We build road bicycles with a wired electric gear system and need our own electric rear derailleur, with extra-large chain pulleys for low friction. The frame, wheels, chain and battery unit exist already.

1. Volume: 20,000 a year.
2. Mounting: the frame's hanger is tapped M10 × 1. The bolt takes a 5 mm hexagon key and 10 N m, and reaches no more than 9 mm past the hanger's outer face. The hanger has a stop 11 mm behind and 3 mm below the thread's centre.
3. Gears: eleven sprockets, 11 to 30 teeth, 3.74 mm apart, with 50/34 chainrings. Both ends of the travel are adjustable, with at least 1 mm in total to spare.
4. Chain: 12.7 mm pitch, 7.75 mm rollers, 2.2 mm wide inside, 5.6 mm outside.
5. The pulleys stay parallel to the sprockets within 0.5°.
6. Low friction: a chain link bends no more than 31° at the upper pulley and 21° at the lower.
7. Chain tension stays between 2.5 and 7 N in every gear.
8. Power and commands share two wires, at 6.0 to 8.4 V and up to 2.5 A. Each bit pulls the line low for 20 µs.
9. Shifting: 20 N of side force on the chain over the whole voltage range. One sprocket takes at most 0.5 s at 7.4 V.
10. It holds its gear without current.
11. Knocks: 150 N sideways on the moving end of the body, from either side, and 65 N on the lower pulley. It may give way, but must work again without tools or new parts.
12. Wheel changes: the body swings back at least 35° by hand. Its stops withstand 6 N m, and the chain tensioner's stops 4.5 N m.
13. Rain, road spray and hosing down: IP65.
14. Mass below 280 g. Folded, it fits within 175 × 150 mm seen from the side.

## Design

**What the brief comes down to**

1. **Sideways travel.** Eleven sprockets mean ten steps: 10 × 3.74 = 37.4 mm, plus the adjustment.
2. **Height.** The sprockets' pitch radius grows from 22.5 to 60.7 mm, so the upper pulley must move away from the wheel's axis as it moves inward.
3. **Slack.** Between 34 × 11 and 50 × 30 the chain needs (80 − 45) / 2 × 12.7 = 222 mm more length. The cage must store that.

**Moving the chain sideways and down at once**

4. **A slanted parallelogram.** Two equal links keep the pulleys parallel to the sprockets. Pivots square to the wheel's axis would give almost no drop. The upper pulley's 10.8 mm offset from the cage pivot could then change its height by 21.6 mm at most, against 38 mm of sprocket radius. I lean the pivots 55° from the wheel's axis, so the cage also moves about 18 mm down and 22 mm back.
5. **Link length.** The links are 43 mm between pins and swing from 33° on one side to 36° on the other. The travel is 43 × (sin 33° + sin 36°) × sin 55° = 39.9 mm. Two M3 screws set its ends.
6. **Play.** PTFE-lined bushes carry the pivots with about 0.03 mm of play. A light spring hooked across the linkage keeps the play on one side.

**Driving it, and holding it without current**

7. **Reduction.** One radian of the output shaft moves the cage 43 × sin 55° = 35 mm at most, so 20 N needs 0.70 N m. A worm and one spur stage (44 × 4.6 = 202) would ask 3.5 N mm of the motor before any friction, and its stall torque is only 4.6 N mm. A second spur stage makes it 44 × 6.8 × 4.6 = 1,376, or 0.5 N mm before friction. With 0.4 module teeth that stage would reach only 5.1 in the same room, and the chain would get 17 to 20 N at 6.0 V. So its teeth are 0.3 module.
8. **Holding.** Spur gears alone would need current to hold a gear. The single-start worm has a lead angle of atan(0.3 / 4) = 4.3° and locks at friction above about 0.07. With two starts the limit would be 0.14, too high for greased gears.
9. **Position.** A magnet sits on the output shaft. The shaft turns only 69°, so a sensor on the board can tell the gear at switch-on without a homing run.

**Letting a knock past the gears**

10. **A latch, not a rigid arm.** With a rigid arm, 150 N on the body puts 5.3 N m on the shaft and 460 N on one 0.5 module tooth. That is about 1,150 MPa at its root. So a sprung drive link rests its nose in a notch of the output arm. The inward flank stands 40° from the radius. I estimate that it lets go at 1.4 N m greased and 3.1 N m dry, or 40 to 109 N at the body. The motor latches it again by running to the largest sprocket.
11. **The price.** The other flank, at 48°, is long. An outward pull rides up it and springs back, but a hard one overbends the spring.

**Large pulleys and an even chain tension**

12. **Teeth.** The bend limits ask for at least 12 and 18 teeth. I take the next odd numbers, 13 and 19, so that each tooth meets inner and outer links in turn and wears evenly. The bends are 27.7° and 18.9°. Teeth 2 mm thick enter the 2.2 mm chain, and plates 8 mm apart leave 1.2 mm on each side of it.
13. **Cage length.** Below 66 mm between centres the pulleys touch; above about 99 mm the folded unit passes 175 mm. I choose 83 mm.
14. **Spring.** A soft spring with much preload keeps the tension even. Flat wire of 2 × 1.3 mm, 13 turns of 15 mm, gives about 4.4 N mm a degree. With 80° of preload, the torque doubles between 5° and 94° of cage swing (174 / 85). With 30° it would rise 3.5 times, and the brief allows 2.8. At the far stop, 135° on, it bears 215 × 4.4 / 0.80 mm³ = about 1,180 MPa, before the curvature factor. Three holes, 25° apart, adjust the preload; the strong one raises that to 240 × 4.4 / 0.80 = 1,320 MPa. A wire temper that takes this without a set is still to be chosen.

**Hanging from the frame**

15. **Bracket and bolt.** A steel M10 × 1 bolt clamps a 7 mm aluminium bracket, whose lug rests on the hanger's stop. The base swings 40° on a 5 mm axle. An M3 screw sets its forward position; 6 N m puts 6 / 0.0088 = 680 N on it.

**Making 20,000 a year**

- Bracket, base and outer link: die-cast A380 aluminium, with draft, then pivot holes reamed and paint.
- Motor case, cover, inner link, knuckle and cage plates: injection-moulded PA6-GF30, half the density of aluminium. Slides form the slanted openings. Brass inserts take the cage's bolts.
- Outer plate: moulded over the cage axle.
- Worm: turned from 303 stainless steel. Its wheel is hobbed brass, pressed on a steel pinion, whose turned-down teeth grip it like a knurl.
- Sector and output arm: C45, hardened only at teeth and notch, so that the bores keep their press fit on the shaft's ground flats.
- Drive link and retaining plate: stamped and bent steel, case-hardened.
- Pulleys: 7075 aluminium, anodised.
- Bought: motor, 688 bearings, bushes, seals, socket, magnet, screws and clips.

**Putting it together**

1. Press the worm on the motor, the wheels on their pinions and the sector on the shaft.
2. Fit bush, socket, output shaft, gears, magnet, board and motor into the case. Solder the wires, then add gasket, cover and seals.
3. Set the motor unit's pegs in the base and screw it down.
4. Add inner link, outer link and knuckle with their pins, then the backlash spring.
5. Add saver spring and output arm, then the drive link with its retaining plate, which winds the spring.
6. Fit bracket, axle, clip and angle screw.
7. Insert cage spring, seal ring and outer plate, and clip the axle. Turn the plate to wind the spring; only then fit the stop screw.
8. Add pulleys and inner plate, and tighten four bolts.

**The brief, need by need**

- 1, volume: the processes above suit 20,000 a year; capacity and cost are to be worked out.
- 2, mounting: met; the bolt takes a 5 mm key and reaches 8 of the 9 mm allowed. 10 N m clamps with about 10 / (0.2 × 0.010) = 5,000 N, or 55 MPa under its head, against A380's yield of about 160.
- 3, travel: met; 39.9 mm, 2.5 mm to spare. The upper pulley's gap to each sprocket is to be tested on the bicycle.
- 4, chain: met, with the clearances above.
- 5, parallel pulleys: to be tested; I estimate 0.35° from the bushes' play.
- 6, chain bend: met; 27.7° and 18.9°, against 31° and 21°.
- 7, tension: to be tested; I estimate 3.0 N in 34 × 11 and 6.3 N in 50 × 30 with the spring in its middle hole. The weak hole falls below the range in the smallest gears, and the strong hole exceeds it in the largest. Too short a chain also exceeds it.
- 8, supply: current within 2.5 A; 2 A stalled at 7.4 V and, without a limit, up to 2.3 A at 8.4 V. The socket is rated for 2 A, so a stall above 7.4 V would overload it; I set the board's current limit at 2 A. That also holds the stalled motor to about 37 N at the chain, only just below the 40 N at which the greased latch lets go, and both are estimates. The limit is to be tested against the latch. The board's circuit is still to be designed: a diode and a capacitor can carry it through each 20 µs pulse; reading the commands is to be tested.
- 9, side force: to be tested; I estimate 32 to 37 N at 7.4 V and 23 to 27 N at 6.0 V, so the motor still turns at 20 N if the board's diode and driver lose little. Each volt costs (32 − 23) / 1.4 = 6.4 N, so they must be designed to lose less than 3 / 6.4 = 0.47 V. The shift time is to be tested too: a sprocket takes up to about 28 motor turns, 0.07 s at no-load speed. Against 20 N at 7.4 V, 12 / 32 of that speed is left, which makes it about 0.2 s. At 6.0 V the hardest shift runs near stall.
- 10, holding: to be tested under vibration, as the worm's margin depends on its grease.
- 11, knocks: inward, to be tested; estimated release by 109 N. Outward, missed: beyond about 94 N the saver spring can take a set, and when dry the latch holds past 4 N m, which loads the gears. The outward flank must be shorter and lean further from the radius than 48°, so that the nose leaves it below 94 N, even dry, yet carries a shift's 20 N. The arm's free travel and relatching on that side are to be worked out. The bracket axle's bending under side knocks, and the 65 N on the lower pulley, are to be tested. The latter bends the 6 mm cage axle at 65 × 91 / 21 mm³ = about 280 MPa; annealed 304 yields near 205, so the axle must be of cold-drawn bar.
- 12, wheel changes: swing met at the angle screw's nominal setting, 40°; each millimetre that the screw is driven in takes off about 7°, so 35° is missed beyond about 0.7 mm. The base's back stop must move round by 7° for each further millimetre that the upper pulley's gap proves to need. The stops' strength is to be tested.
- 13, IP65: to be tested. Gasket, shaft seal, O-ring, plug and bung close the motor unit.
- 14, mass and size: met; 250 g of 280 and, at its largest (in the largest sprocket's position), about 159 × 136 mm of 175 × 150.

One more weak spot: with the cage right on its folded stop in the smallest sprocket, the chain meets the motor case. A chain of the right length keeps the cage about 5° off that stop. The stop must move round, within those 5°, until it keeps the chain clear by itself.

**Too stiff against an outward knock**

The model that follows still lacks the shorter, flatter flank, the moved folded stop and, if the upper pulley's gap calls for it, the moved back stop. All hold up the derailleur's release.

design.py (build123d, millimetres) builds the pieces and their assembly, and ends with product, the parts list, where each made piece names the folder of its shop programs. Its other words: bodies: what moves as one, the first standing still; joins: how the copies of a body hold; joints: a tree, each at 0 in the pose drawn; flexible: thin and springy; stops: copies that meet at the end of a range; loops: pins that close a linkage; couples: gears, screws, belts and cables; followers: pushed along until they touch; springs: their two ends; cables: drawn only; order: each copy with the way it comes from, and how far; show: about six seconds of the product at work; stands: false if it is held, hung or bolted down; mounted: what a wall, door or bench holds; part_of: the larger machine; yearly: how many are made in a year; spec: the ratings, loads, sizes and flows of such a product. Part 1 of 3:

FILE: design.py
from math import acos, atan2, cos, degrees, dist, pi, radians, sin, tan

from build123d import *

# Side frame: origin in the guide pulley, x to the rear, y up, z toward the wheel.
# Link frame: z along the output shaft, origin on the rim of the motor case, y outboard.
# Outlines are corners (x, y) or (x, y, radius).
CUT, COMMON = Mode.SUBTRACT, Mode.INTERSECT


def polar(r, angle, about=(0, 0)):
    return about[0] + r * cos(radians(angle)), about[1] + r * sin(radians(angle))


def turned(p, angle, about=(0, 0)):
    return polar(p[1], angle + 90, polar(p[0], angle, about))


def around(centre, r, *ways):
    """Corners of a round end about a centre, between tangents that face the given ways."""
    return [(*polar(r / cos(radians(b - a) / 2), (a + b) / 2, centre), 0.96 * r) for a, b in zip(ways, ways[1:])]


def bearing_of(a, b):
    return degrees(atan2(b[1] - a[1], b[0] - a[0]))


DRAFT, KNURL, PRESS, PLAY = 1, 0.08, 0.04, 0.03  # a knurl and a pressed seat stand so much over their holes, a journal so much under its bush
PIN_BUSH, SMALL_BUSH, LARGE_BUSH = (4, 5.5, 3), (5, 6, 2.5), (6, 7, 3)  # PTFE-lined: bore, outside, length
SLOPE = tan(radians(DRAFT))
SIDE = Plane.XZ.location * Pos(0, 41)
HEADING, SLANT, SHAFT_AT = 48, 55, (35.1, 48.6, -12.7)
LEVEL = Pos(SHAFT_AT[0], SHAFT_AT[1]) * Rot(Z=HEADING)  # the side frame, turned to the linkage
LINK = LEVEL * Pos(Z=SHAFT_AT[2]) * Rot(X=-SLANT)

# Cage
CENTRES, GAP, CAGE_PIVOT, CAGE_SWING = 83, 8, (-7.6, 7.7), 135
HUBS, POSTS, OIL_HOLES = [(0, 0), (CENTRES, 0)], [(40.2, -19.1), (91.6, 50.3)], [(0, -6), (CENTRES - 6, -1)]
FACE, STRUT_T, LOOP_T, HUB_T, FENCE_T = GAP / 2, 2, 2.6, 3.3, 2.8
OUTER_STRUT_T, HEAD_T, BOSS_T = 3.1, 4, 5.2
STRUT = [(1, -28.6), (40, -26, 240), (84, -12.5), (80, 10), (33, -1.6, 130), (1, 0)]
LOOP = [(76, 1), (80, -10), (97.5, -42.5, 5), (128.3, -28, 40), (128.3, 16.5, 40), (88.6, 62, 5.3)]
LOOP_WINDOW = [(86.3, 0), (99.3, -32, 2), (119, -20, 28), (119, 14.5, 32), (91.6, 44.2, 2.5)]
FENCE = [(-14.8, 13.3, 12.3), (-9.4, -18.5, 20), (-2.5, -29, 7), (6.5, -27.3, 7), (12.7, -12, 30), (12.7, 13.3, 12.5)]
FENCE_RIB = [(11.9, 3, 0.5), (8.4, -11, 40), (0.5, -26.5, 0.9), (5.3, -26.3, 4), (12.2, -11.5, 30)]
HEAD = [(-23.6, 24, 19.5), (-23.6, -12, 15), (0, -24, 20), (24, -20, 5), (24, 0.5, 5), (11, 5.5, 8), (8.4, 24, 9)]
HUB_D, HUB_BLEND, POST_D = 24.6, 3.5, 7
BARREL_D, POCKET_D, SPIGOT_D, RING_CORD, RING_ROOM = 21.6, 18, 12.2, 1, 0.8  # a greased O-ring seals the pocket
STOP_R, STOP_WAY, STOP_HEAD, INSERT_L, FAR_FACE, NUB_D, NUB_H = 15.5, 237, 7, 4, -70, 27.2, 3
BOLT_SEATS = [*[(at, 4, FACE + HUB_T) for at in HUBS], (POSTS[0], 3, FACE + STRUT_T + 0.1), (POSTS[1], 3, FACE + LOOP_T)]
STOP_AT, REST_FACE = polar(STOP_R, HEADING + STOP_WAY, CAGE_PIVOT), polar(STOP_R, STOP_WAY)[0] + STOP_HEAD / 2
STOP_LUG = [(REST_FACE, -8), (REST_FACE, -14.4), (0, -14.6), polar(14.4, FAR_FACE), polar(9, FAR_FACE)]  # meets the stop screw when folded, the plate's nub when stretched
NUB = [CAGE_PIVOT, *[polar(NUB_D, HEADING + FAR_FACE + CAGE_SWING + a, CAGE_PIVOT) for a in (0, 45)]]
# Pulleys for ISO 9633 chain: teeth, tip radius, window radius, spoke width, angle of a tooth, angle of a spoke
PITCH, ROLLER, SEAT_R = 12.7, 7.75, 4.2  # one arc from tooth to tooth
GUIDE, TENSION = (13, 27.2, 21, 3.4, 96.4, 59), (19, 38.5, 32, 4, 97.7, 12.5)
SPOKES, WINDOW_IN, WINDOW_R, TOOTH_T, TOOTH_EDGE, TOOTH_LEAD, PULLEY_HUB = 5, 11.7, 3.2, 2, 1, 30, 21
WINDOW_EDGE, SEAT_EDGE = 0.4, 0.5  # chamfers
BEARING_BORE, BEARING_D, BEARING_W, BEARING_RING, BEARING_SEAT = 8, 16, 5, 10.6, 16.03  # sealed 688
DUST_BORE, DUST_L = 4.2, 3.7
DUST_COVER = [(3.98, DUST_L), (3.98, FACE - BEARING_W / 2), (5.2, FACE - BEARING_W / 2), (5.2, 1), (10, 1), (10, 0)]
OIL_GROOVE, OIL_DEPTH, OIL_R, OIL_D = (9.4, 14.8), 0.5, 6.3, 1.5  # a ring groove under each oil hole, and a hole in the dust cover over the bearing's seal
# Cage spring and axle
CAGE_WIRE, CAGE_COIL_R, CAGE_COIL_L, CAGE_WIND, CAGE_PRELOAD = (2, 1.3), 7.5, 17.5, 13 * 360, 80  # flat wire, wound on edge
CAGE_COIL_PITCH = CAGE_COIL_L * 360 / CAGE_WIND
TANG_R, TANG, TANG_HOLE, TANG_PLAY, TANG_ANGLES, COIL_LIFT, WIRE_CORNER = 2, 2.4, 3, 0.15, (87, 112, 137), 1.6, 0.3
PLATE_FLOOR, MOUTH, AXLE_D = -FACE - HEAD_T, -9.4, 6
KNUCKLE_FLOOR = PLATE_FLOOR - 2 * COIL_LIFT - CAGE_COIL_L
CLIP_SEAT, BARREL_END = KNUCKLE_FLOOR - 1.7, KNUCKLE_FLOOR - 3.9
TANG_AT = dist((0, 0), (CAGE_COIL_R, TANG_R))
TANG_LEAD = degrees(atan2(TANG_R, CAGE_COIL_R))
COIL_START = TANG_ANGLES[1] + TANG_LEAD + CAGE_WIND

# Mount
BOLT_AT, AXLE_AT, HANGER_FACE, BRACKET_T, CHEEK_T, BODY_SWING = (-1.1, 64.5), (24.2, 74.5), -20, 7, 5, 40
BRACKET_BACK, BRACKET_MID = HANGER_FACE - BRACKET_T, HANGER_FACE - BRACKET_T / 2
WASHER_ROOM = 1.05  # at the mouth of the base's drafted slot: the wave washer's travel, and the paint
AXLE = turned((AXLE_AT[0] - SHAFT_AT[0], AXLE_AT[1] - SHAFT_AT[1]), -HEADING)
BRACKET_AXLE_D, EYE_R, TAIL, PRONG, ANGLE_SCREW_Y = 5, 5, 6.7, -7.2, -8.8
BRACKET = [(-10.2, 55.3, 9.3), (9, 56, 3), (12, 61.5, 3), (15.3, 64.3, 2), (24, 61.2, 2), (*turned((PRONG, -10.8), HEADING, AXLE_AT), 0.8),
           (*turned((PRONG, -EYE_R), HEADING, AXLE_AT), 0.5), (*turned((TAIL, -EYE_R), HEADING, AXLE_AT), EYE_R),
           (*turned((TAIL, 9.9), HEADING, AXLE_AT), 3), (9.4, 80.5, 5), (7.6, 71.2, 4.5), (0, 73.6, 8), (-10.2, 72.7, 7.5)]
BRACKET_LUG = [(8.6, 71, 1.6), (12.2, 71, 1.6), (13.8, 80.6, 1.6), (10, 79.3, 1.6)]
HANGER_LUG = [(8.5, 61.9, 1.3), (11, 60.9, 1.3), (14, 64.9, 1.1), (8.7, 65.1, 1.3)]
BRACKET_POCKET = [(9.5, 66, 2), (17, 67, 2), (18.5, 81, 2), (12, 78, 2)]
THREAD_D, THREAD_L, THREAD_FROM = 10, 8, 0.4  # M10 x 1 hanger thread
TIP_HOLLOW = [(3, THREAD_L), (2.6, THREAD_L - 0.4), (2.6, THREAD_L - 4), (0, THREAD_L - 4)]
BOLT_HEAD, BOLT_TOP, BOLT_SEAT, BOLT_KEY, KEY_FLOOR, RING_SEAT, RING_GROOVE = 15, -8.5, -5, 5, -3, -1.2, (-1.1, THREAD_FROM)
CLIP_END, CLIP_GROOVES = 2, {4: (3.2, 0.65), 5: (3.2, 0.65), 6: (4, 0.8)}  # for E-clips DIN 6799, by shaft: diameter, width
CLEVIS = [(-3, -25), (4.5, -25), (6.5, -17.5), (16, -4.8, 4), (3.8, 8.5, 8.4), (-8.5, 8.5, 8.4), (-8.5, -6.5, 6), (-3, -8.5)]
CLEVIS_CORE = [(-11.8, -21.8, 1), (-11.8, -29.5, 1), (-22.5, -29.5, 1)]

# Parallelogram; angles are those of the links as drawn, and from there to the smallest and the largest sprocket
LINK_L, POSE, HIGH, LOW, PIN_D = 43, -17, -16, 53, 4
PIN_A = (-4.5, 17.5)
PIN_C, PIN_E = polar(-LINK_L, POSE, PIN_A), polar(-LINK_L, POSE)
LUG_TOP, LUG_BOTTOM, LUG_T, END_PLAY, SPACER_L, LINK_BOTTOM, HOOK_Z = -7, -17.5, 3.3, 0.2, 3, -20.6, -25.4
OUTER_TOP, OUTER_PARTING, OUTER_PIN_TOP = 1.2, 0.8, -1.4
OUTER_PLAY = 0.35  # at each ear of the outer link, with room for the lugs' draft and the paint
OUTER_LINK = [(4.6, -4.4, 4.3), (4.6, 4.8, 4.2), (-24, 8, 90), (-47.6, 5.6, 4.6), (-47.6, -4.4, 4.3), (-40.5, -3.6, 5), (-33, 0.7, 12), (-20, 0.5, 40), (-5, -4, 10)]
OUTER_PAD = [(4.2, -4, 3.9), (4.2, 2.8, 2.4), (-6.3, 2.8), (-6.3, -3.1)]  # a low step at the base's end
OUTER_WEB = [(-3.8, 3.3), (-2.5, 10), (-38.5, 10), (-37, 4.3), (-24, 5.2, 60)]
INNER_TOP, INNER_BLOCK, INNER_PIN_TOP, INNER_SLIDE = -2, -10.3, -4.4, 135
PIN_HEAD, PIN_CLIP, PIN_CLIP_WAY = 5, LUG_BOTTOM + LUG_T + 0.1, 32
HOOK_GROOVE, PIN_GROOVE = (4.1, HOOK_Z - 0.6, HOOK_Z + 0.6), (CLIP_GROOVES[PIN_D][0], PIN_CLIP, PIN_CLIP + CLIP_GROOVES[PIN_D][1])
LINK_PINS = {"base": (HOOK_Z - 1.3, OUTER_PIN_TOP, [HOOK_GROOVE]), "inner": (HOOK_Z - 1.3, INNER_PIN_TOP, [HOOK_GROOVE, PIN_GROOVE]),
             "outer": (LINK_BOTTOM - 1, OUTER_PIN_TOP, [])}  # head's end, tip and grooves; a clip keeps the inner one in its plastic link
STOP_FACE = -90 - POSE - HIGH  # the face that meets the high screw points away from the pin
INNER_LINK = [(-48.6, 6.8, 5.3), (-48.6, -5.6, 5.3), (*polar(6.7, STOP_FACE, (-LINK_L, 0)), 0.5), (*polar(22.3, STOP_FACE, (-LINK_L, 0)), 1.5),
              (-22.5, -18.2, 2), (-19, -14), (-26, -6, 1), (-26.4, 1.8, 1.5)]
INNER_ARM = [(5.2, 6.4, 5), (-14, 1.2, 20), (-28, 1.2), (-28, -12), (-14, -11, 6), (5.2, -6.5, 5)]
INNER_STEP = [(-42, -12.1), (-42, -24), (-15, -24), (-15, 0), (-27.4, -4), (-27.8, -12.1, 1)]
INNER_LEDGE = [(-34.8, 8), (-36, -1, 8), (-39.5, -6), (-39.5, -13), (-20, -13), (-20, 8)]  # the pin's boss stands over it
INNER_CORE = [(-34.6, -9, 0.8), (-30, -16.2, 0.8), (-26.5, -16.2, 0.8), (-29, -9, 0.8)]
LEG_BLOCK = [(-31, -11.5), (-31, -18, 2.2), (-23, -17.8, 1), (-23, -11.5)]  # bears the saver spring's fixed leg
INNER_GAP = [(-30.3, 30), (-70, 30), (-70, -6), (-30.3, -6, 1)]
LOW_SCREW_X, LUG_R, HIGH_SCREW_Y = 10.3, 4.7, -11  # limit screws, from the inner link's pin
BARREL_X = turned((CAGE_PIVOT[0] - SHAFT_AT[0], CAGE_PIVOT[1] - SHAFT_AT[1]), -HEADING)[0]
KNUCKLE_BACK = [(BARREL_X, 31.9), (-51, 35.2), (-45.5, 35.5)]
KNUCKLE = [(BARREL_X, -1.2), (-46, -0.8, 1), (-46, 7.3, 1), (*turned((-2, -LUG_R), POSE + LOW, PIN_E), 4), (*turned((12.3, -LUG_R), POSE + LOW, PIN_E), 1),
           (-30.5, 17.4, 1), (-44, 18.6, 1.5), (-44, 24.5, 1.5), (-40.6, 26.5, 3), (-40.6, 35.2, 4.5), *KNUCKLE_BACK[::-1], (-66.5, 22.5, 8), (-63, -1, 1.5)]
KNUCKLE_ROOM = [(BARREL_X, 4.2), (-20, 3.6), (-20, 40), (-47.5, 40), (-50, 32.4), (-56.5, 29.4), (-63.3, 21.8, 3), (BARREL_X, 14.5)]
CHANNEL_FLOOR = [(12, -9), (12, -12.4), (18, -12.4), (21, -9)]  # closes the clip's channel from the room
FACET_AT, FACET_WAY, FACET_SLOPE = (-51.4, 31.7, LUG_TOP), 37, 20  # a bevel along the back of the arm
KNUCKLE_SADDLE = [(-0.9, -9), (3, -9), (6, -5), (-0.9, -1)]
BACKLASH_D, BACKLASH_WIRE = 9, 0.8
HOOK_L = (HOOK_GROOVE[0] + BACKLASH_WIRE) / 2  # the hooks pass round two pins, in grooves outside the links
BASE_WALL, FOOT_T = 12.6, 3.5
BASE_LUGS = [(AXLE[0], BASE_WALL + 0.3), (22, BASE_WALL + 0.8), (22, 18, 4), (AXLE[0], 23), (-9, 21.8, 4.3), (-9, 13.3, 4.2)]
BASE_SIDE = [(9.2, -20), (32, -20), (32, -13, 3), (22, -9, 3), (20, -2.5, 2), (9.2, -1)]
BASE_NECK = [(19, -9), (23.6, -9), (24.6, 3), (19, 4)]  # behind the cover's ear
FOOT = [(AXLE[0], BASE_WALL - 1), (AXLE[0], BASE_WALL - 2.2), (19.5, 6, 3), (19.5, -21.5, 3), (26, -21.5, 3), (29, -9, 3), (33.8, -7.3, 3), (38.6, 0, 5), (38, 9, 3), (33, BASE_WALL - 1)]
FOOT_RIM = [(31.6, -5.4, 0.9), (33.6, -6.9, 0.9), (38, 0.2, 4.5), (37.6, 8, 1), (35, 8, 1), (35.3, 0.8, 3)]

# Motor unit
CASE_BOTTOM, WALL, RIM_T, GASKET_GAP, GASKET_T, COVER_TOP, SCREW_SEAT = -15.8, 1.5, 2.5, 0.8, 1.2, 3, 1.8
FLOOR = CASE_BOTTOM + WALL
LOBE = [(-13, 11.8, 11.5), (-13, -7.2, 12), (0.6, -18.3, 1), (0.6, -25.4, 2.4), (24.8, -25.4, 2.4)]
CASE = [*LOBE, (31, -15.3, 3), (30.7, 11.8, 6)]
RIM = [*LOBE, (38.5, -3.2, 4), (31.2, 11.8, 6), (9, 11.8, 1), (8.4, 18.4, 3), (2, 18.4, 3), (1.4, 11.8, 1)]
COVER_STEP = [(-16, 0), (-16, -10), (-2, -21), (1.2, -16.7), (-3, -13.2, 1), (-4.9, -7.5, 1), (-10.4, -0.2, 3)]
COVER_SCREWS, BOARD_SCREW, BOARD_PEG, PLUG_AT, PLUG_D = [(5.2, 15), (34.4, -3.6)], (4.7, -21.1), (-8, 2), (8.6, -17.1), 6
MOUNT_SCREWS, SOCKET_AT, SOCKET_D = [(25.3, -7), (23, -17.3), (25, 6.2)], (26, -0.4), 4.5
PEGS, PEG_D, PEG_L = [(20, 8.6), (22.6, -12.3)], 3, 1.6  # they locate the case, and with it the fourth pivot, on the base
BULGE_R, BULGE_H, BULGE_L, NOSE_R, NOSE_L = 8.2, 4.5, 19, 4.3, 8
# Motor and gears. A stage: module, pinion's teeth, wheel's teeth
MOTOR_AT, MOTOR_WAY, MOTOR_D, MOTOR_FLATS, MOTOR_L, MOTOR_SHAFT = (22.1, -4.5, -3.3), 82, 12, 10, 15, 1.5
MOTOR = Plane(MOTOR_AT, x_dir=polar(1, MOTOR_WAY + 90), z_dir=polar(1, MOTOR_WAY)).location
MOTOR_BOSS, CRADLE = 4, [(-0.8, 1.3, -3.4, 0), (-MOTOR_L - 1.3, 1.1 - MOTOR_L, -3.3, 3.3)]  # two ribs: along the motor, and across it
WORM_STAGE, FAST_STAGE, SLOW_STAGE, WORM_D, WORM_L, WORM_AT = (0.3, 1, 44), (0.3, 10, 68), (0.5, 10, 46), 4, 6, 6.7  # all run in grease
SHIFT, TIP_CUT, BACKLASH = 0.4, 0.15, 0.04  # the pinions' profile shift and shortened tips in modules; a tooth's thinning
WORM_LEAD, WORM_HELIX, WORM_BORE = pi * WORM_STAGE[0], degrees(atan2(WORM_STAGE[0], WORM_D)), MOTOR_SHAFT - 0.05
FAST_A, SLOW_A = (m * (z1 + z2) / 2 for m, z1, z2 in (FAST_STAGE, SLOW_STAGE))
WHEEL_AT = turned((WORM_AT, (WORM_D + WORM_STAGE[0] * WORM_STAGE[2]) / 2), MOTOR_WAY, MOTOR_AT)
WHEEL_A = dist((0, 0), WHEEL_AT)
MESH = bearing_of((0, 0), WHEEL_AT) - degrees(acos((SLOW_A**2 + WHEEL_A**2 - FAST_A**2) / (2 * SLOW_A * WHEEL_A)))
MIDDLE_AT = polar(SLOW_A, MESH)
SECTOR_Z, SECTOR_T, SECTOR_TEETH, MIDDLE_Z, MIDDLE_T, WHEEL_T = -13.7, 2.66, 13, -10.7, 1.9, 2.28
JOURNAL_D, JOURNAL_L, PINION_TOP, LEAD_IN = 2, 2.8, -1.5, 0.4
# A pinion is cut on its shaft: stage, where its teeth start and end, the bore of the wheel that it carries, and where that starts and ends
FAST_PINION = (FAST_STAGE, MIDDLE_Z - 0.2, MIDDLE_Z + MIDDLE_T + 0.4, 3, MOTOR_AT[2] - WHEEL_T / 2, MOTOR_AT[2] + WHEEL_T / 2)
SLOW_PINION = (SLOW_STAGE, SECTOR_Z - 0.1, MIDDLE_Z, 4, MIDDLE_Z, MIDDLE_Z + MIDDLE_T)
SECTOR_WAY = MESH - 2.5 * 360 / SLOW_STAGE[2]
SHAFT_D, SHAFT_BODY, SHAFT_COLLAR, SHAFT_END, SHAFT_TIP, MAGNET_Z, SEAL_D, RING_TOP = 5, 6, 6.6, 4, 10.8, -7, 12, LUG_BOTTOM + 1.25
VOLTS = 7.4
BOARD_Z, BOARD_T, BOARD_HOLES, TERMINALS = -3.8, 0.8, [(BOARD_SCREW, 2.4), (BOARD_PEG, 2)], [(-3.8, 0), (3.8, 0)]
WELL_D, WELL_FLOOR, BUNG_L = 5, BOARD_Z - 1.2, 6
BOARD = [(-9.6, 4.8, 1), (-10.7, 0, 8), (-10.7, -6, 10), (2.7, -17.1, 1), (2.7, -23.3, 1), (13.2, -23.3, 1), (13.6, -11.8, 1), (9, -11.8, 1), (9, -2.6, 1),
         (4.2, -2.6, 1), (2, -4.6, 2), (-2.6, -4.6, 2), (-5, -1.6, 2), (-5, 4.8, 1)]
WIRE_PADS = {"supply": [(11.8, -18.8), (11.8, -21.5)], "motor": [(11.8, -16.1), (11.8, -13.4)]}

# Saver, in the inner link's frame
ARM_Z, ARM_T, DRIVE_Z, DRIVE_T, PLATE_Z, PLATE_T, BEND_R = 4.8, 2.28, 5.1, 1.9, 7.3, 1.52, 1
SHAFT_CLIP = PLATE_Z + PLATE_T + 0.05
# Sector and arm are pressed on seats with two flats: the hole's diameter, across its flats, and where the seat starts and ends
SECTOR_SEAT, ARM_SEAT = (SHAFT_BODY, 5.1, SECTOR_Z, SECTOR_Z + SECTOR_T), (5.5, 4.1, ARM_Z, PLATE_Z - 0.1)
SPRING_AT, LEG_SCREW, PAWL_AT, TAIL_AT, NOSE_WAY, NOSE, CLIP_WAY = (-20, -9), (-28.8, -15.6), (-13, 2.6), (-27, 2.4), 118, 1.6, 40
NOSE_AT = polar(7, NOSE_WAY)
SAVER_WIRE, SAVER_R, SAVER_PITCH, SAVER_SEAT, SAVER_PRELOAD, POST_TOP, TOWER_D = 2, 5.9, 2.1, -7.5, 48, 4.2, 14.8  # square wire

SAVER_SCREW_D, SAVER_SCREW_L, SAVER_INSERT_D, SAVER_INSERT_L = 2.5, 6, 3.5, 6  # the retaining plate drives the inner link through a brass insert in the post
PIVOT_RIVET, TAIL_RIVET = (5.5, 4, 3, PLATE_Z - DRIVE_Z + 0.1, PLATE_T), (3.6, 3.6, 2.6, 5, DRIVE_T)  # head, shoulder, tail, and two lengths
SAVER_FROM = bearing_of(SPRING_AT, LEG_SCREW) % 360 + degrees(acos((SAVER_R + SAVER_WIRE / 2 + 1.6) / dist(SPRING_AT, LEG_SCREW)))
SAVER_TO = bearing_of(SPRING_AT, TAIL_AT) - degrees(acos((SAVER_R + (SAVER_WIRE + TAIL_RIVET[1]) / 2) / dist(SPRING_AT, TAIL_AT))) + 5 * 360

SAVER_LEGS, SAVER_Z = (9, 14), SAVER_SEAT + SAVER_WIRE / 2
KNOCK_FLANK, DRIVE_FLANK = 40, 48
NOTCH = [(*turned((NOSE, 3.2), 270 - DRIVE_FLANK), 2), *around((0, 0), NOSE, 90 + KNOCK_FLANK, 270 - DRIVE_FLANK),
         (*turned((NOSE, -0.9), 90 + KNOCK_FLANK), 1)]  # from the nose's centre
OUTPUT_ARM = [*[(*turned(p, NOSE_WAY, NOSE_AT), p[2]) for p in NOTCH], (*polar(8.1, 165), 5.5), (-6.6, -2.1, 1), (-7.3, -3.8, 0.8), (-6, -5.6, 1), (5.7, -5.6, 5.4),
              (5.7, 0.7, 0.5), (8.5, 1.5, 0.6), (6, 8.8, 6.5)]
DRIVE_WAY, DRIVE_JOG = 205, (4.8, 1.5, 30)  # a joggle: where it starts, its height, its angle
DRIVE_NOSE, DRIVE_TAIL = (turned((x - PAWL_AT[0], y - PAWL_AT[1]), -DRIVE_WAY) for x, y in (NOSE_AT, TAIL_AT))
DRIVE_LINK = [*[(*turned(p, NOSE_WAY - DRIVE_WAY, DRIVE_NOSE), p[2]) for p in ((2.2, -2.79, 1), (-5.27, 0.69, NOSE), (1, 1.8, 0.6))], (-5, 2.2, 2), (-1.6, 5, 3.6),
              (4.2, 3.2, 3.6), (4.2, -3.6, 0.5), (9.2, -3.6, 1), (11, -2.3, 2), (16.2, -2.3, 3.3), (16.2, -9.2, 3.3), (11, -9.2, 2), (9.2, -8.3, 1), (3.5, -8.3, 5), (-4.5, -5, 15), (-10, -4, 3)]
PLATE_WAY, PLATE_JOG = 230, (11, POST_TOP - PLATE_Z, 50)
RETAINER = [*around((0, 0), 5.2, 35, 122, 210), (4.2, -17.2, 4), (10, -13.3, 2), (15.8, -13.3, 1), (18, -15.3, 2), (25.6, -15.3, 5.6), (25.6, -3.7, 5.6), (17.6, -3.7, 1.5),
            (15.8, -5.2, 1), (10, -5.2, 1.5), (7.5, -1.7, 3)]
RETAINER_HOLES = [((0, 0), SHAFT_END + 0.12), (turned(PAWL_AT, -PLATE_WAY), PIVOT_RIVET[2] + 0.1), (turned(SPRING_AT, -PLATE_WAY), SAVER_SCREW_D + 0.1)]
DRIVE_HOLES = [((0, 0), PIVOT_RIVET[1] + 0.12), (DRIVE_TAIL, TAIL_RIVET[2] + 0.1)]


def hole(at, along, d, depth, **finish):
    return {"at": list(at), "along": list(along), "d": d, "depth": depth, **finish}


def bush_seat(at, along, bush, depth):
    return hole(at, along, bush[1] - 0.2, depth, ream=bush[1])


UP, DOWN, LUG_MID, LOW_SCREW_Z = (0, 0, 1), (0, 0, -1), (LUG_TOP + LUG_BOTTOM) / 2, LUG_TOP - LUG_T / 2
HIGH_STOP, ANGLE_SCREW_TIP, BACKLASH_L = PIN_E[0] + 0.05, PRONG - 0.05, dist(PIN_A, PIN_E) + 2 * HOOK_L
TO_LINK = LINK.inverse() * LEVEL  # from the turned side frame into the link frame
INBOARD = (0, -sin(radians(SLANT)), cos(radians(SLANT)))
AXLE_PLACE = TO_LINK * Pos(*AXLE)
BARREL_PLACE = LINK.inverse() * Pos(*CAGE_PIVOT) * Rot(Z=HEADING)
CHEEK_IN, CHEEK_OUT = HANGER_FACE + CHEEK_T, BRACKET_BACK - CHEEK_T
BRACKET_HOLES = [hole((*AXLE_AT, HANGER_FACE), DOWN, 4.8, 10, ream=BRACKET_AXLE_D)]
BASE_HOLES = [hole((AXLE_PLACE * Pos(Z=CHEEK_IN)).position, [-v for v in INBOARD], 4.8, 20, ream=BRACKET_AXLE_D, countersink=8.2),
              hole((AXLE_PLACE * Pos(13, ANGLE_SCREW_Y, BRACKET_MID)).position, (-1, 0, 0), 2.5, 19, tap=3, tap_depth=18),
              bush_seat((*PIN_A, LUG_TOP), DOWN, PIN_BUSH, 13.5), *[hole((*at, CASE_BOTTOM - FOOT_T), UP, 2.8, FOOT_T + 1, ream=PEG_D) for at in PEGS]]
CASE_HOLES, COVER_HOLES = [bush_seat((0, 0, SECTOR_Z), DOWN, SMALL_BUSH, 4.5)], [bush_seat((0, 0, GASKET_GAP), DOWN, LARGE_BUSH, 4)]
OUTER_HOLES = [hole((x, 0, LINK_BOTTOM), UP, 3.8, OUTER_PIN_TOP - LINK_BOTTOM + 0.6, ream=PIN_D) for x in (0, -LINK_L)]
INNER_HOLES = [hole((-LINK_L, 0, LINK_BOTTOM), UP, 3.8, INNER_PIN_TOP - LINK_BOTTOM + 0.6, ream=PIN_D + 0.03), bush_seat((0, 0, LINK_BOTTOM), UP, SMALL_BUSH, 4),
               hole((LOW_SCREW_X - LINK_L, -12.3, LOW_SCREW_Z), (0, 1, 0), 2.5, 9.8, tap=3, tap_depth=8.3)]
KNUCKLE_HOLES = [*[bush_seat((*p, LUG_TOP), DOWN, PIN_BUSH, 13.5) for p in (PIN_C, PIN_E)],
                 hole((-46, PIN_E[1] + HIGH_SCREW_Y, LUG_MID), (-1, 0, 0), 2.5, 21, tap=3, tap_depth=19),
                 bush_seat((BARREL_PLACE * Pos(Z=MOUTH)).position, [-v for v in INBOARD], LARGE_BUSH, MOUTH - CLIP_SEAT + 0.7)]


def outline(corners):
    with BuildSketch() as s:
        with BuildLine():
            FilletPolyline([tuple(p[:2]) for p in corners], radius=[p[2] if len(p) > 2 else 0 for p in corners], close=True)
        make_face()
    return s.sketch


def disc(d, at=(0, 0), flats=None):
    with BuildSketch() as s:
        with Locations(at[:2]):
            Circle(d / 2)
            if flats:
                Rectangle(2 * d, flats, mode=COMMON)
    return s.sketch


def wire_section(across, along, play=0):
    """A spring's wire, across its coil and along it."""
    return outline([(x * (across / 2 + play), y * (along / 2 + play), WIRE_CORNER + play) for x, y in ((1, 1), (-1, 1), (-1, -1), (1, -1))])


def inset(corners, by):
    with BuildSketch() as s:
        add(outline(corners))
        offset(amount=-by)
    return s.sketch


def pad(shape, start, end, taper=0, mode=Mode.ADD, on=Plane.XY):
    """Extrudes a sketch or an outline from one level of a plane to another, narrowing by the taper."""
    shape = outline(shape) if isinstance(shape, list) else shape
    base = Plane(on.offset(start).origin, z_dir=on.z_dir * (1 if end > start else -1))
    with BuildPart() as p:
        extrude(on.offset(start) * shape, amount=abs(end - start), dir=base.z_dir)
        if taper:
            draft(p.faces() - p.faces().filter_by(base), base, taper)
    add(p.part, mode=mode)


def spin(profile, mode=Mode.ADD, at=Pos()):
    """Revolves an outline of (radius, height) about the z axis of a place."""
    revolve((Plane.XZ * outline(profile)).moved(at), Axis(at), mode=mode)


def wedge(section, parting, on=Plane.YZ, reach=32):
    """A section that is widest at the parting and has draft to both sides of it."""
    with BuildPart() as p:
        pad(section, parting, parting + reach, DRAFT, on=on)
        mirror(about=on.offset(parting))
    return p.part


def drill(holes):
    for h in holes:
        r, bore, depth = h["d"] / 2, h.get("ream", h.get("tap", h["d"])) / 2, h["depth"]
        deep, sink = h.get("tap_depth", depth - 0.5), h.get("countersink", 2 * bore) / 2
        mouth = [(sink + 1, -1), (bore, sink - bore)] if sink > bore else [(bore, -1)]
        spin([(0, -1), *mouth, (bore, deep), (r, deep), (r, depth), (0, depth + 0.6 * r)], CUT, Plane(h["at"], z_dir=h["along"]).location)


def top_edges(part, level):
    return part.faces().filter_by(Plane.XY).filter_by_position(Axis.Z, level - 0.01, level + 0.01).sort_by(SortBy.AREA)[-1].outer_wire().edges()


def soft_pad(shape, start, end, radius, taper=2):
    """A drafted pad whose far edge is rounded."""
    with BuildPart() as p:
        pad(shape, start, end, taper)
        fillet(top_edges(p, end), radius)
    return p.part


def socket(across, start, end):
    pad([polar(across / 2 / cos(pi / 6), 60 * k) for k in range(6)], start, end, mode=CUT)


def gear(module, teeth, shift=0):
    """Involute teeth, one of them pointing along x."""
    pressure, pitch = radians(20), module * teeth / 2
    base, tip, root = pitch * cos(pressure), pitch + module * (1 + shift), pitch - module * (1.25 - shift)
    involute = lambda a: tan(a) - a
    half = lambda r: degrees((pi / 2 + 2 * shift * tan(pressure) - BACKLASH / module) / teeth + involute(pressure) - involute(acos(min(1, base / r))))
    with BuildSketch() as s:
        with BuildLine():
            for a in (360 * k / teeth for k in range(teeth)):
                for side in (-1, 1):
                    ThreePointArc([polar(r, a + side * half(r)) for r in (root, (max(root, base) + tip) / 2, tip)])
                Line(polar(tip, a - half(tip)), polar(tip, a + half(tip)))
                Line(polar(root, a + half(root)), polar(root, a + 360 / teeth - half(root)))
        make_face()
    return s.sketch


def wound(wire, radius, start, end, pitch, ends):
    """A torsion spring of rectangular wire between two angles; ends(point, heading, side) gives the points that its leg runs through."""
    coil, count = Edge.make_helix(pitch, pitch * abs(end - start) / 360, radius, lefthand=end < start).rotate(Axis.Z, start), round(abs(end - start) / 360)
    with BuildLine() as legs:
        for side, at, way in ((0, coil @ 0, -(coil % 0)), (1, coil @ 1, coil % 1)):
            way = Vector(way.X, way.Y).normalized()
            *bend, tip = ends(at, way, side)
            if bend:
                TangentArc(at, bend[0], tangent=way)
            Line(bend[0] if bend else at, tip)
    line = Wire([*legs.edges(), *[coil.trim(k / count, (k + 1) / count) for k in range(count)]])
    with BuildPart() as p:
        sweep(Plane(line @ 0, x_dir=polar(1, start), z_dir=line % 0) * wire_section(*wire), line, is_frenet=True)
    return p.part


def joggled(corners, holes, thickness, jog):
    """A plate with a joggle across its x axis."""
    start, height, angle = jog
    lean, ramp = thickness * tan(radians(angle / 2)), start + (BEND_R + thickness / 2) * tan(radians(angle / 2))
    ends, up = (ramp, ramp + abs(height) / tan(radians(angle))), 1 if height > 0 else -1
    radii = (BEND_R + thickness, BEND_R)[::up]
    with BuildPart() as p:
        pad(corners, -10, 10)
        pad([(-30, 0), (ends[0] + up * lean / 2, 0, radii[0]), (ends[1] + up * lean / 2, height, radii[1]), (30, height), (30, height + thickness),
             (ends[1] - up * lean / 2, height + thickness, radii[0]), (ends[0] - up * lean / 2, thickness, radii[1]), (-30, thickness)], -30, 30, mode=COMMON, on=Plane.XZ)
        for at, d in holes:
            pad(disc(d, at), -10, 10, mode=CUT)
    return p.part


def make_hanger_bolt():
    r, groove, (start, end) = THREAD_D / 2, THREAD_D / 2 - 0.5, RING_GROOVE
    with BuildPart() as p:
        spin([(0, BOLT_TOP), (BOLT_HEAD / 2 - 0.6, BOLT_TOP), (BOLT_HEAD / 2, BOLT_TOP + 0.6), (BOLT_HEAD / 2, BOLT_SEAT), (r, BOLT_SEAT), (r, start), (groove, start), (groove, end), (r, end),
              (r, THREAD_L - 0.6), (r - 0.6, THREAD_L), *TIP_HOLLOW])
        socket(BOLT_KEY, BOLT_TOP, KEY_FLOOR)
    return p.part


def make_bracket(drilled=True):
    with BuildPart() as p:
        add(soft_pad(BRACKET, BRACKET_BACK, HANGER_FACE, 1, 1.5))
        add(soft_pad(BRACKET_LUG, HANGER_FACE - 1, HANGER_FACE + 1.5, 0.9, 5))
        add(soft_pad(HANGER_LUG, HANGER_FACE - 1, HANGER_FACE + 4.5, 0.5, 3))  # rests on the hanger's stop
        pad(BRACKET_POCKET, BRACKET_BACK, HANGER_FACE - 3, 5, CUT)
        spin([(0, -8), (BOLT_HEAD / 2 + 0.5, -8), (BOLT_HEAD / 2 + 0.2, BOLT_SEAT), (THREAD_D / 2 + 0.25, BOLT_SEAT), (THREAD_D / 2 + 0.1, RING_SEAT), (6, RING_SEAT), (6.1, 1), (0, 1)],
             CUT, Pos(*BOLT_AT, HANGER_FACE))
        drill(BRACKET_HOLES * drilled)
    return p.part


def clip_end(d, at, grooved):
    """The end of an axle with its groove for an E-clip, going down from a level."""
    r, (groove, width) = (d - PLAY) / 2, CLIP_GROOVES[d]
    return [*[(r, at), (groove / 2, at), (groove / 2, at - width), (r, at - width)] * grooved, (r, at - CLIP_END + 0.3), (r - 0.3, at - CLIP_END), (0, at - CLIP_END)]


def bracket_axle_profile(grooved=True):
    r = (BRACKET_AXLE_D - PLAY) / 2
    return [(0, 0.3), (3.7, 0.3), (4, 0), (4, -0.1), (r, r - 4.1), *clip_end(BRACKET_AXLE_D, CHEEK_OUT - CHEEK_IN - END_PLAY, grooved)]


def make_bracket_axle():
    return make_turned(bracket_axle_profile())


def lugs(parting, pin):
    """The room that two lugs fill, for a pin at a distance from the parting."""
    grow = abs(pin - parting) * SLOPE
    return [wedge([(-10, z - grow), (45, z - grow), (45, z + LUG_T + grow), (-10, z + LUG_T + grow)], parting) for z in (LUG_BOTTOM, LUG_TOP - LUG_T)]


def base_face(y=-40):
    """What lies in front of the base's wall, above the foot."""
    return [(y, CASE_BOTTOM), (BASE_WALL, CASE_BOTTOM), (BASE_WALL + 50 * SLOPE, CASE_BOTTOM + 50), (y, CASE_BOTTOM + 50)]


def bracket_slot():
    stop = [turned(p, -BODY_SWING) for p in ((TAIL, -1.5), (TAIL, 14))]
    with BuildPart() as p:
        pad([(-20, -9.2), (-2.6, -8.8), (-2.6, -6.4), (1, -6.3, 3), (*stop[0], 4), stop[1], (-20, 20)], CHEEK_OUT, CHEEK_IN)
        pad([(-20, BRACKET_BACK - WASHER_ROOM), (20, BRACKET_BACK - WASHER_ROOM), (20, HANGER_FACE + 0.4), (-20, HANGER_FACE + 0.4)], -14, 18, DRAFT, COMMON, Plane.YZ)
    return p.part


def make_base(drilled=True):
    with BuildPart() as clevis:
        add(soft_pad(CLEVIS, CHEEK_OUT, CHEEK_IN, 1.2, 5))
        add(wedge([(-40, CHEEK_OUT), (20, CHEEK_OUT), (20, CHEEK_IN), (-40, CHEEK_IN)], 0), mode=COMMON)
        add(bracket_slot(), mode=CUT)
        pad(CLEVIS_CORE, 12, 3.4, 1.5, CUT, Plane.YZ)
    with BuildPart() as wall:
        pad(BASE_SIDE, 0, -30, on=Plane.XZ)
        add(wedge([(BASE_WALL - 2, CASE_BOTTOM - FOOT_T), (19, CASE_BOTTOM - FOOT_T, 1.5), (19, 5), (BASE_WALL - 2, 5)], AXLE[0]), mode=COMMON)
    with BuildPart() as p:
        pad(BASE_LUGS, LINK_BOTTOM, 0)
        add(lugs(AXLE[0], PIN_A[0]), mode=COMMON)
        add([wall.part, clevis.part.moved(AXLE_PLACE)])
        for end in (3, AXLE[0] + 3.4):
            pad(BASE_NECK, AXLE[0], end, DRAFT, on=Plane.YZ)
        pad(base_face(), -20, 50, mode=CUT, on=Plane.YZ)
        add(soft_pad(FOOT, CASE_BOTTOM, CASE_BOTTOM - FOOT_T, 0.5))
        add(soft_pad(FOOT_RIM, CASE_BOTTOM, -9, 0.5, 2))
        for at, d in (*[(at, 3.6) for at in MOUNT_SCREWS], (SOCKET_AT, SOCKET_D + 1.2)):
            pad(disc(d, at), CASE_BOTTOM - FOOT_T, CASE_BOTTOM, 3, CUT)
        drill(BASE_HOLES * drilled)
    return p.part


def rib(start, end, right, left):
    """A rectangle in the motor's plan."""
    return [turned(p, MOTOR_WAY, MOTOR_AT) for p in ((start, right), (end, right), (end, left), (start, left))]


def motor_room(end_play, boss_play):
    pad(disc(MOTOR_D + 0.1, flats=MOTOR_FLATS + 0.05), end_play, -MOTOR_L - end_play, mode=CUT, on=Plane(MOTOR))
    pad(disc(MOTOR_BOSS + boss_play), 2, -MOTOR_L - 2, mode=CUT, on=Plane(MOTOR))

def make_motor_case(drilled=True):
    with BuildPart() as p:
        pad(inset(CASE, 0.3), 0, CASE_BOTTOM, DRAFT)
        fillet(top_edges(p, CASE_BOTTOM), 0.8)
        pad(RIM, 0, -RIM_T)
        pad(inset(CASE, 0.3 + WALL), 0, FLOOR, DRAFT, CUT)
        pad(disc(14.6, WHEEL_AT), 0, MOTOR_AT[2] - WHEEL_T, DRAFT, CUT)  # room for the worm wheel
        for at in COVER_SCREWS:
            pad(disc(5.4, at), -1, -6.5, 2)
            pad(disc(3.4, at), 0, GASKET_GAP)  # limits the gasket's squeeze
            pad(disc(1.7, at), GASKET_GAP, -5.5, mode=CUT)
        for sizes in CRADLE:
            pad(rib(*sizes), FLOOR, MOTOR_AT[2], DRAFT)
        motor_room(0.05, 0.05)
        for at in PEGS:
            add(soft_pad(disc(PEG_D - PLAY, at), CASE_BOTTOM, CASE_BOTTOM - PEG_L, 0.4, 0))
        for at in MOUNT_SCREWS:
            pad(disc(5.8, at), FLOOR, MOTOR_AT[2] - MOTOR_FLATS / 2, DRAFT)  # two of them bed the motor
            pad(disc(2.3, at), CASE_BOTTOM, -9.3, mode=CUT)
        pad(disc(5, MIDDLE_AT), CASE_BOTTOM, CASE_BOTTOM - 2, 3)
        for at, foot in ((WHEEL_AT, FAST_PINION[1]), (MIDDLE_AT, SLOW_PINION[1])):
            pad(disc(4.2, at), FLOOR, foot - 0.1, DRAFT)
            pad(disc(JOURNAL_D + 0.1, at), foot, foot - JOURNAL_L - 0.4, mode=CUT)
        pad(disc(9), FLOOR, SECTOR_Z - 0.05)
        pad(disc(9.4), CASE_BOTTOM, LUG_BOTTOM, 3)
        pad(disc(SOCKET_D + 4, SOCKET_AT), FLOOR, FLOOR + 2.5)
        pad(disc(3.2, BOARD_PEG), FLOOR, BOARD_Z, 0.6)
        pad(disc(1.8, BOARD_PEG), BOARD_Z, BOARD_Z + 1.6)
        pad(disc(WELL_D + 2.2, BOARD_SCREW), FLOOR, BOARD_Z, DRAFT)
        pad(disc(WELL_D, BOARD_SCREW), CASE_BOTTOM, WELL_FLOOR, 0.6, CUT)  # a bung seals this screw's well
        pad([(-2, -28), (6.2, -28), (6.2, -19.8), (-2, -19.8)], CASE_BOTTOM, CASE_BOTTOM + 3, 2, CUT)
        for at, d in (((0, 0), SHAFT_D + 0.4), (SOCKET_AT, SOCKET_D + 0.05), (BOARD_SCREW, 2.4)):
            pad(disc(d, at), LUG_BOTTOM if d > 5 else CASE_BOTTOM, BOARD_Z, mode=CUT)
        pad(disc(6.6), LUG_BOTTOM, RING_TOP, mode=CUT)  # seat for an O-ring 5 x 1
        drill(CASE_HOLES * drilled)
    return p.part


def make_gasket():  # drawn free; the cover squeezes it by a third
    with BuildPart() as p:
        pad(RIM, 0, GASKET_T)
        pad(inset(CASE, 0.3 + WALL), 0, GASKET_T, mode=CUT)
        for at in COVER_SCREWS:
            pad(disc(3.5, at), 0, GASKET_T, mode=CUT)
    return p.part


def bulges(wall):
    """The two round roofs over motor and worm, from the cover's underside upward."""
    with BuildPart() as p:
        lean = degrees(atan2(BULGE_H, BULGE_L))
        spin([(0, -wall), (BULGE_R - wall, -wall, 0.8), (BULGE_R - wall, -30), (0, -30)], at=MOTOR * Pos(0, COVER_TOP + BULGE_H - BULGE_R - MOTOR_AT[2], 4.7) * Rot(X=-lean))
        spin([(0, -2), (NOSE_R - wall, -2), (NOSE_R - wall, NOSE_L - wall, 0.6), (0, NOSE_L - wall)], at=MOTOR * Pos(2.3, COVER_TOP - 1.2 - MOTOR_AT[2], 3.8) * Rot(X=-1))
        split(bisect_by=Plane.XY.offset(GASKET_GAP if wall else COVER_TOP - 1))
    return p.part


def make_cover(drilled=True):
    mouth, bore = PINION_TOP + 0.2, JOURNAL_D / 2 + 0.05
    with BuildPart() as saddles:  # they hold the motor down in its cradle
        for start, end in ((-MOTOR_L - 1.5, 2 - MOTOR_L), (-2, 1.5)):
            pad(rib(start, end, -7.4, 7.4), COVER_TOP + BULGE_H, -1.3, DRAFT)
        pad(inset(CASE, 0.7 + WALL), -3, 10, mode=COMMON)
    with BuildPart() as p:
        pad(RIM, GASKET_GAP, COVER_TOP)
        chamfer(top_edges(p, COVER_TOP), 0.9)
        pad(COVER_STEP, COVER_TOP - 0.6, COVER_TOP, mode=CUT)
        add([bulges(0), split(saddles.part, Plane.XY.offset(GASKET_GAP), Keep.BOTTOM, Mode.PRIVATE)])
        add(bulges(WALL + 0.3) - saddles.part, mode=CUT)
        pad(inset(CASE, 0.4 + WALL) - inset(CASE, 1.4 + WALL), GASKET_GAP, -0.8)  # a lip that centres the cover and its bearings
        motor_room(0.3, 0.6)
        pad(disc(SEAL_D + 2.4), GASKET_GAP, -0.9, 2)
        pad(disc(LARGE_BUSH[1] + 3.2), GASKET_GAP, GASKET_GAP - LARGE_BUSH[2], DRAFT)
        spin([(0, GASKET_GAP), (SEAL_D / 2, GASKET_GAP), (SEAL_D / 2, COVER_TOP - 0.3), (SEAL_D / 2 + 0.2, COVER_TOP), (0, COVER_TOP)], CUT)  # seat for a shaft seal 6 x 12 x 2
        pad(disc(SHAFT_BODY + 0.4), GASKET_GAP, BOARD_Z, mode=CUT)
        for at in (WHEEL_AT, MIDDLE_AT):
            pad(disc(4.6, at), GASKET_GAP, mouth, DRAFT)
            spin([(0, mouth), (bore + LEAD_IN, mouth), (bore, mouth + LEAD_IN), (bore, mouth + JOURNAL_L + 0.3), (0, mouth + JOURNAL_L + 0.3)], CUT, Pos(*at))
        pad(disc(4.6, BOARD_SCREW), GASKET_GAP, BOARD_Z + BOARD_T, DRAFT)
        pad(disc(1.7, BOARD_SCREW), BOARD_Z, COVER_TOP - 1, mode=CUT)
        pad(disc(PLUG_D + 2, PLUG_AT), GASKET_GAP, -0.4, 2)
        pad(disc(PLUG_D, PLUG_AT), COVER_TOP, COVER_TOP - 1.8, mode=CUT)
        pad(disc(3, PLUG_AT), COVER_TOP, -0.4, mode=CUT)
        for at in COVER_SCREWS:
            pad(disc(4.8, at), COVER_TOP, SCREW_SEAT, mode=CUT)
            pad(disc(2.4, at), COVER_TOP, GASKET_GAP, mode=CUT)
        drill(COVER_HOLES * drilled)
    return p.part


def make_plug():
    with BuildPart() as p:
        spin([(0, 1.2), (PLUG_D / 2 + 0.04, 1.2, 0.4), (PLUG_D / 2 + 0.04, 0), (1.7, 0), (1.7, -1.8), (1.2, -2.2), (0, -2.2)])
    return p.part


def make_bung():  # it stops on the screw's head, and has a tab to pull it by
    r = WELL_D / 2
    return make_turned([(0, -2), (0.9, -2), (1, 0), (r + 0.25, 0), (r + 0.2, BUNG_L - 1.5), (r - 0.2, BUNG_L), (0, BUNG_L)])


def flank(depth):
    """Half the width of the worm's groove, at a depth under the pitch line."""
    return WORM_LEAD / 4 + BACKLASH / 2 - depth * tan(radians(20))


def make_worm():
    module, r = WORM_STAGE[0], WORM_D / 2
    with BuildPart() as groove:
        with BuildLine():
            Helix(WORM_LEAD, WORM_LEAD, r)
        with BuildSketch(Plane.XZ):
            Polygon(*[(r - depth, side * flank(depth)) for depth, side in ((-1.2 * module, -1), (-1.2 * module, 1), (1.25 * module, 1), (1.25 * module, -1))], align=None)
        sweep(is_frenet=True)
    with BuildPart() as p:
        pad(disc(WORM_D + 2 * module), -WORM_L / 2, WORM_L / 2)
        for k in range(-4, 4):
            add(groove.part.moved(Pos(Z=k * WORM_LEAD)), mode=CUT)
        pad(disc(WORM_BORE), -WORM_L, WORM_L, mode=CUT)
    return p.part


def make_worm_wheel():
    teeth, twist = gear(WORM_STAGE[0], WORM_STAGE[2]), degrees(WHEEL_T * tan(radians(WORM_HELIX)) / (WORM_STAGE[0] * WORM_STAGE[2]))
    with BuildPart() as p:
        loft([Pos(Z=side * WHEEL_T / 2) * Rot(Z=side * twist) * teeth for side in (-1, 1)], ruled=True)
        pad(disc(FAST_PINION[3]), -WHEEL_T, WHEEL_T, mode=CUT)
    return p.part


def make_middle_wheel():
    with BuildPart() as p:
        pad(gear(FAST_STAGE[0], FAST_STAGE[2], -SHIFT) - disc(SLOW_PINION[3]), 0, MIDDLE_T)
    return p.part


def pinion_profile(stage, foot, top, bore, _, seat_top):
    """From the upper journal down to the lower one."""
    journal, plain, seat, tip, end = JOURNAL_D / 2, bore / 2 - 0.1, (bore + KNURL) / 2, stage[0] * (stage[1] / 2 + 1 + SHIFT - TIP_CUT), PINION_TOP + JOURNAL_L
    return [(journal - LEAD_IN, end), (journal, end - LEAD_IN), (journal, PINION_TOP), (plain, PINION_TOP), (plain, seat_top), (seat, seat_top), (seat, top),
            (tip, top), (tip, foot), (journal, foot), (journal, foot - JOURNAL_L)]


def make_pinion(stage, foot, *sizes):
    profile = pinion_profile(stage, foot, *sizes)
    with BuildPart() as p:
        spin([(0, profile[0][1]), *profile, (0, profile[-1][1])])
        pad(gear(*stage[:2], SHIFT), profile[-1][1], profile[0][1], mode=COMMON)
    return p.part


def sector_blank():
    module, _, teeth = SLOW_STAGE
    half, tip = SECTOR_TEETH * 180 / teeth, module * (teeth / 2 + 1 - SHIFT)
    rim = [(*polar(tip / cos(radians(half / 2)), side * half / 2), tip - 0.1) for side in (-1, 1)]
    return [polar(tip, -half), *rim, polar(tip, half), (*polar(9, half), 1), (-6.2, 5.3, 5.2), (-6.2, -5.3, 5.2), (*polar(9, -half), 1)]


def make_sector():
    with BuildPart() as p:
        pad(sector_blank(), 0, SECTOR_T)
        pad(gear(SLOW_STAGE[0], SLOW_STAGE[2], -SHIFT), 0, SECTOR_T, mode=COMMON)
        pad(disc(SECTOR_SEAT[0], flats=SECTOR_SEAT[1]), 0, SECTOR_T, mode=CUT)
    return p.part


def shaft_profile(stock=0):
    """From the tip down: the arm's seat, a cone that leads the seal onto its journal, the collar between magnet and sector, the sector's seat, the lower journal."""
    arm, body, sector, foot = (d / 2 + stock for d in (ARM_SEAT[0] + PRESS, SHAFT_BODY - PLAY, SECTOR_SEAT[0] + PRESS, SHAFT_D - PLAY))
    end, collar, top, under = SHAFT_END / 2, SHAFT_COLLAR / 2, ARM_SEAT[3], SECTOR_SEAT[3]
    return [(end - 0.3, SHAFT_TIP), (end, SHAFT_TIP - 0.3), (end, top), (arm - 0.2, top), (arm, top - 0.3), (arm, ARM_Z), (body, ARM_Z - 0.8), (body, MAGNET_Z), (collar, MAGNET_Z),
            (collar, under), (sector, under), (sector, SECTOR_Z + 0.3), (sector - 0.2, SECTOR_Z), (foot, SECTOR_Z), (foot, LINK_BOTTOM + 0.6), (foot - 0.3, LINK_BOTTOM)]


def make_output_shaft():
    (groove, width), end = CLIP_GROOVES[SHAFT_END], SHAFT_END / 2
    with BuildPart() as p:
        spin([(0, SHAFT_TIP), *shaft_profile(), (0, LINK_BOTTOM)])
        spin([(groove / 2, SHAFT_CLIP), (end, SHAFT_CLIP), (end, SHAFT_CLIP + width), (groove / 2, SHAFT_CLIP + width)], CUT)
        for _, across, start, stop in (SECTOR_SEAT, ARM_SEAT):
            with Locations([(0, side * ((across + PRESS) / 2 + 1), (start + stop) / 2) for side in (-1, 1)]):
                Box(8, 2, stop - start, mode=CUT)
    return p.part


def make_output_arm():
    with BuildPart() as p:
        pad(OUTPUT_ARM, 0, ARM_T)
        pad(disc(ARM_SEAT[0], flats=ARM_SEAT[1]).rotate(Axis.Z, SECTOR_WAY - POSE), 0, ARM_T, mode=CUT)
    return p.part


def make_drive_link():
    return joggled(DRIVE_LINK, DRIVE_HOLES, DRIVE_T, DRIVE_JOG)


def make_retaining_plate():
    return joggled(RETAINER, RETAINER_HOLES, PLATE_T, PLATE_JOG)


def rivet_profile(sizes, upset):
    head, shoulder, tail, length, grip = sizes
    flare = tail / 2 + 0.45
    end = [(tail / 2, grip), (flare, grip), (flare, grip + 0.5)] if upset else [(tail / 2, grip + 0.5 * (2 * flare / tail) ** 2)]
    under = [(head / 2, -length), (shoulder / 2, -length)] * (head > shoulder)
    return [(0, -length - 0.8), (head / 2, -length - 0.8, 0.25), *under, (shoulder / 2, 0), (tail / 2, 0), *end, (0, end[-1][1])]


def make_rivet(sizes, upset=True):
    return make_turned(rivet_profile(sizes, upset))


def make_saver_spring():
    return wound((SAVER_WIRE, SAVER_WIRE), SAVER_R, SAVER_FROM, SAVER_TO, SAVER_PITCH, lambda at, way, side: [at + way * SAVER_LEGS[side]])


def make_cage_spring():
    def tang(at, way, side):
        out = Vector(0, 0, 2 * side - 1)
        return at + (way + out) * TANG_R, at + way * TANG_R + out * (TANG_R + TANG)
    return wound(CAGE_WIRE, CAGE_COIL_R, COIL_START, COIL_START - CAGE_WIND, CAGE_COIL_PITCH, tang)


def outer_channel():
    low, high = LUG_BOTTOM - OUTER_PLAY, LUG_TOP + SPACER_L + OUTER_PLAY
    with BuildPart() as p:
        pad([(-10, low - 10 * SLOPE), (12, low + 12 * SLOPE), (12, high - 12 * SLOPE), (-10, high + 10 * SLOPE)], -55, 10, on=Plane.YZ)
        pad(OUTER_WEB, LINK_BOTTOM, OUTER_TOP, mode=CUT)
    return p.part
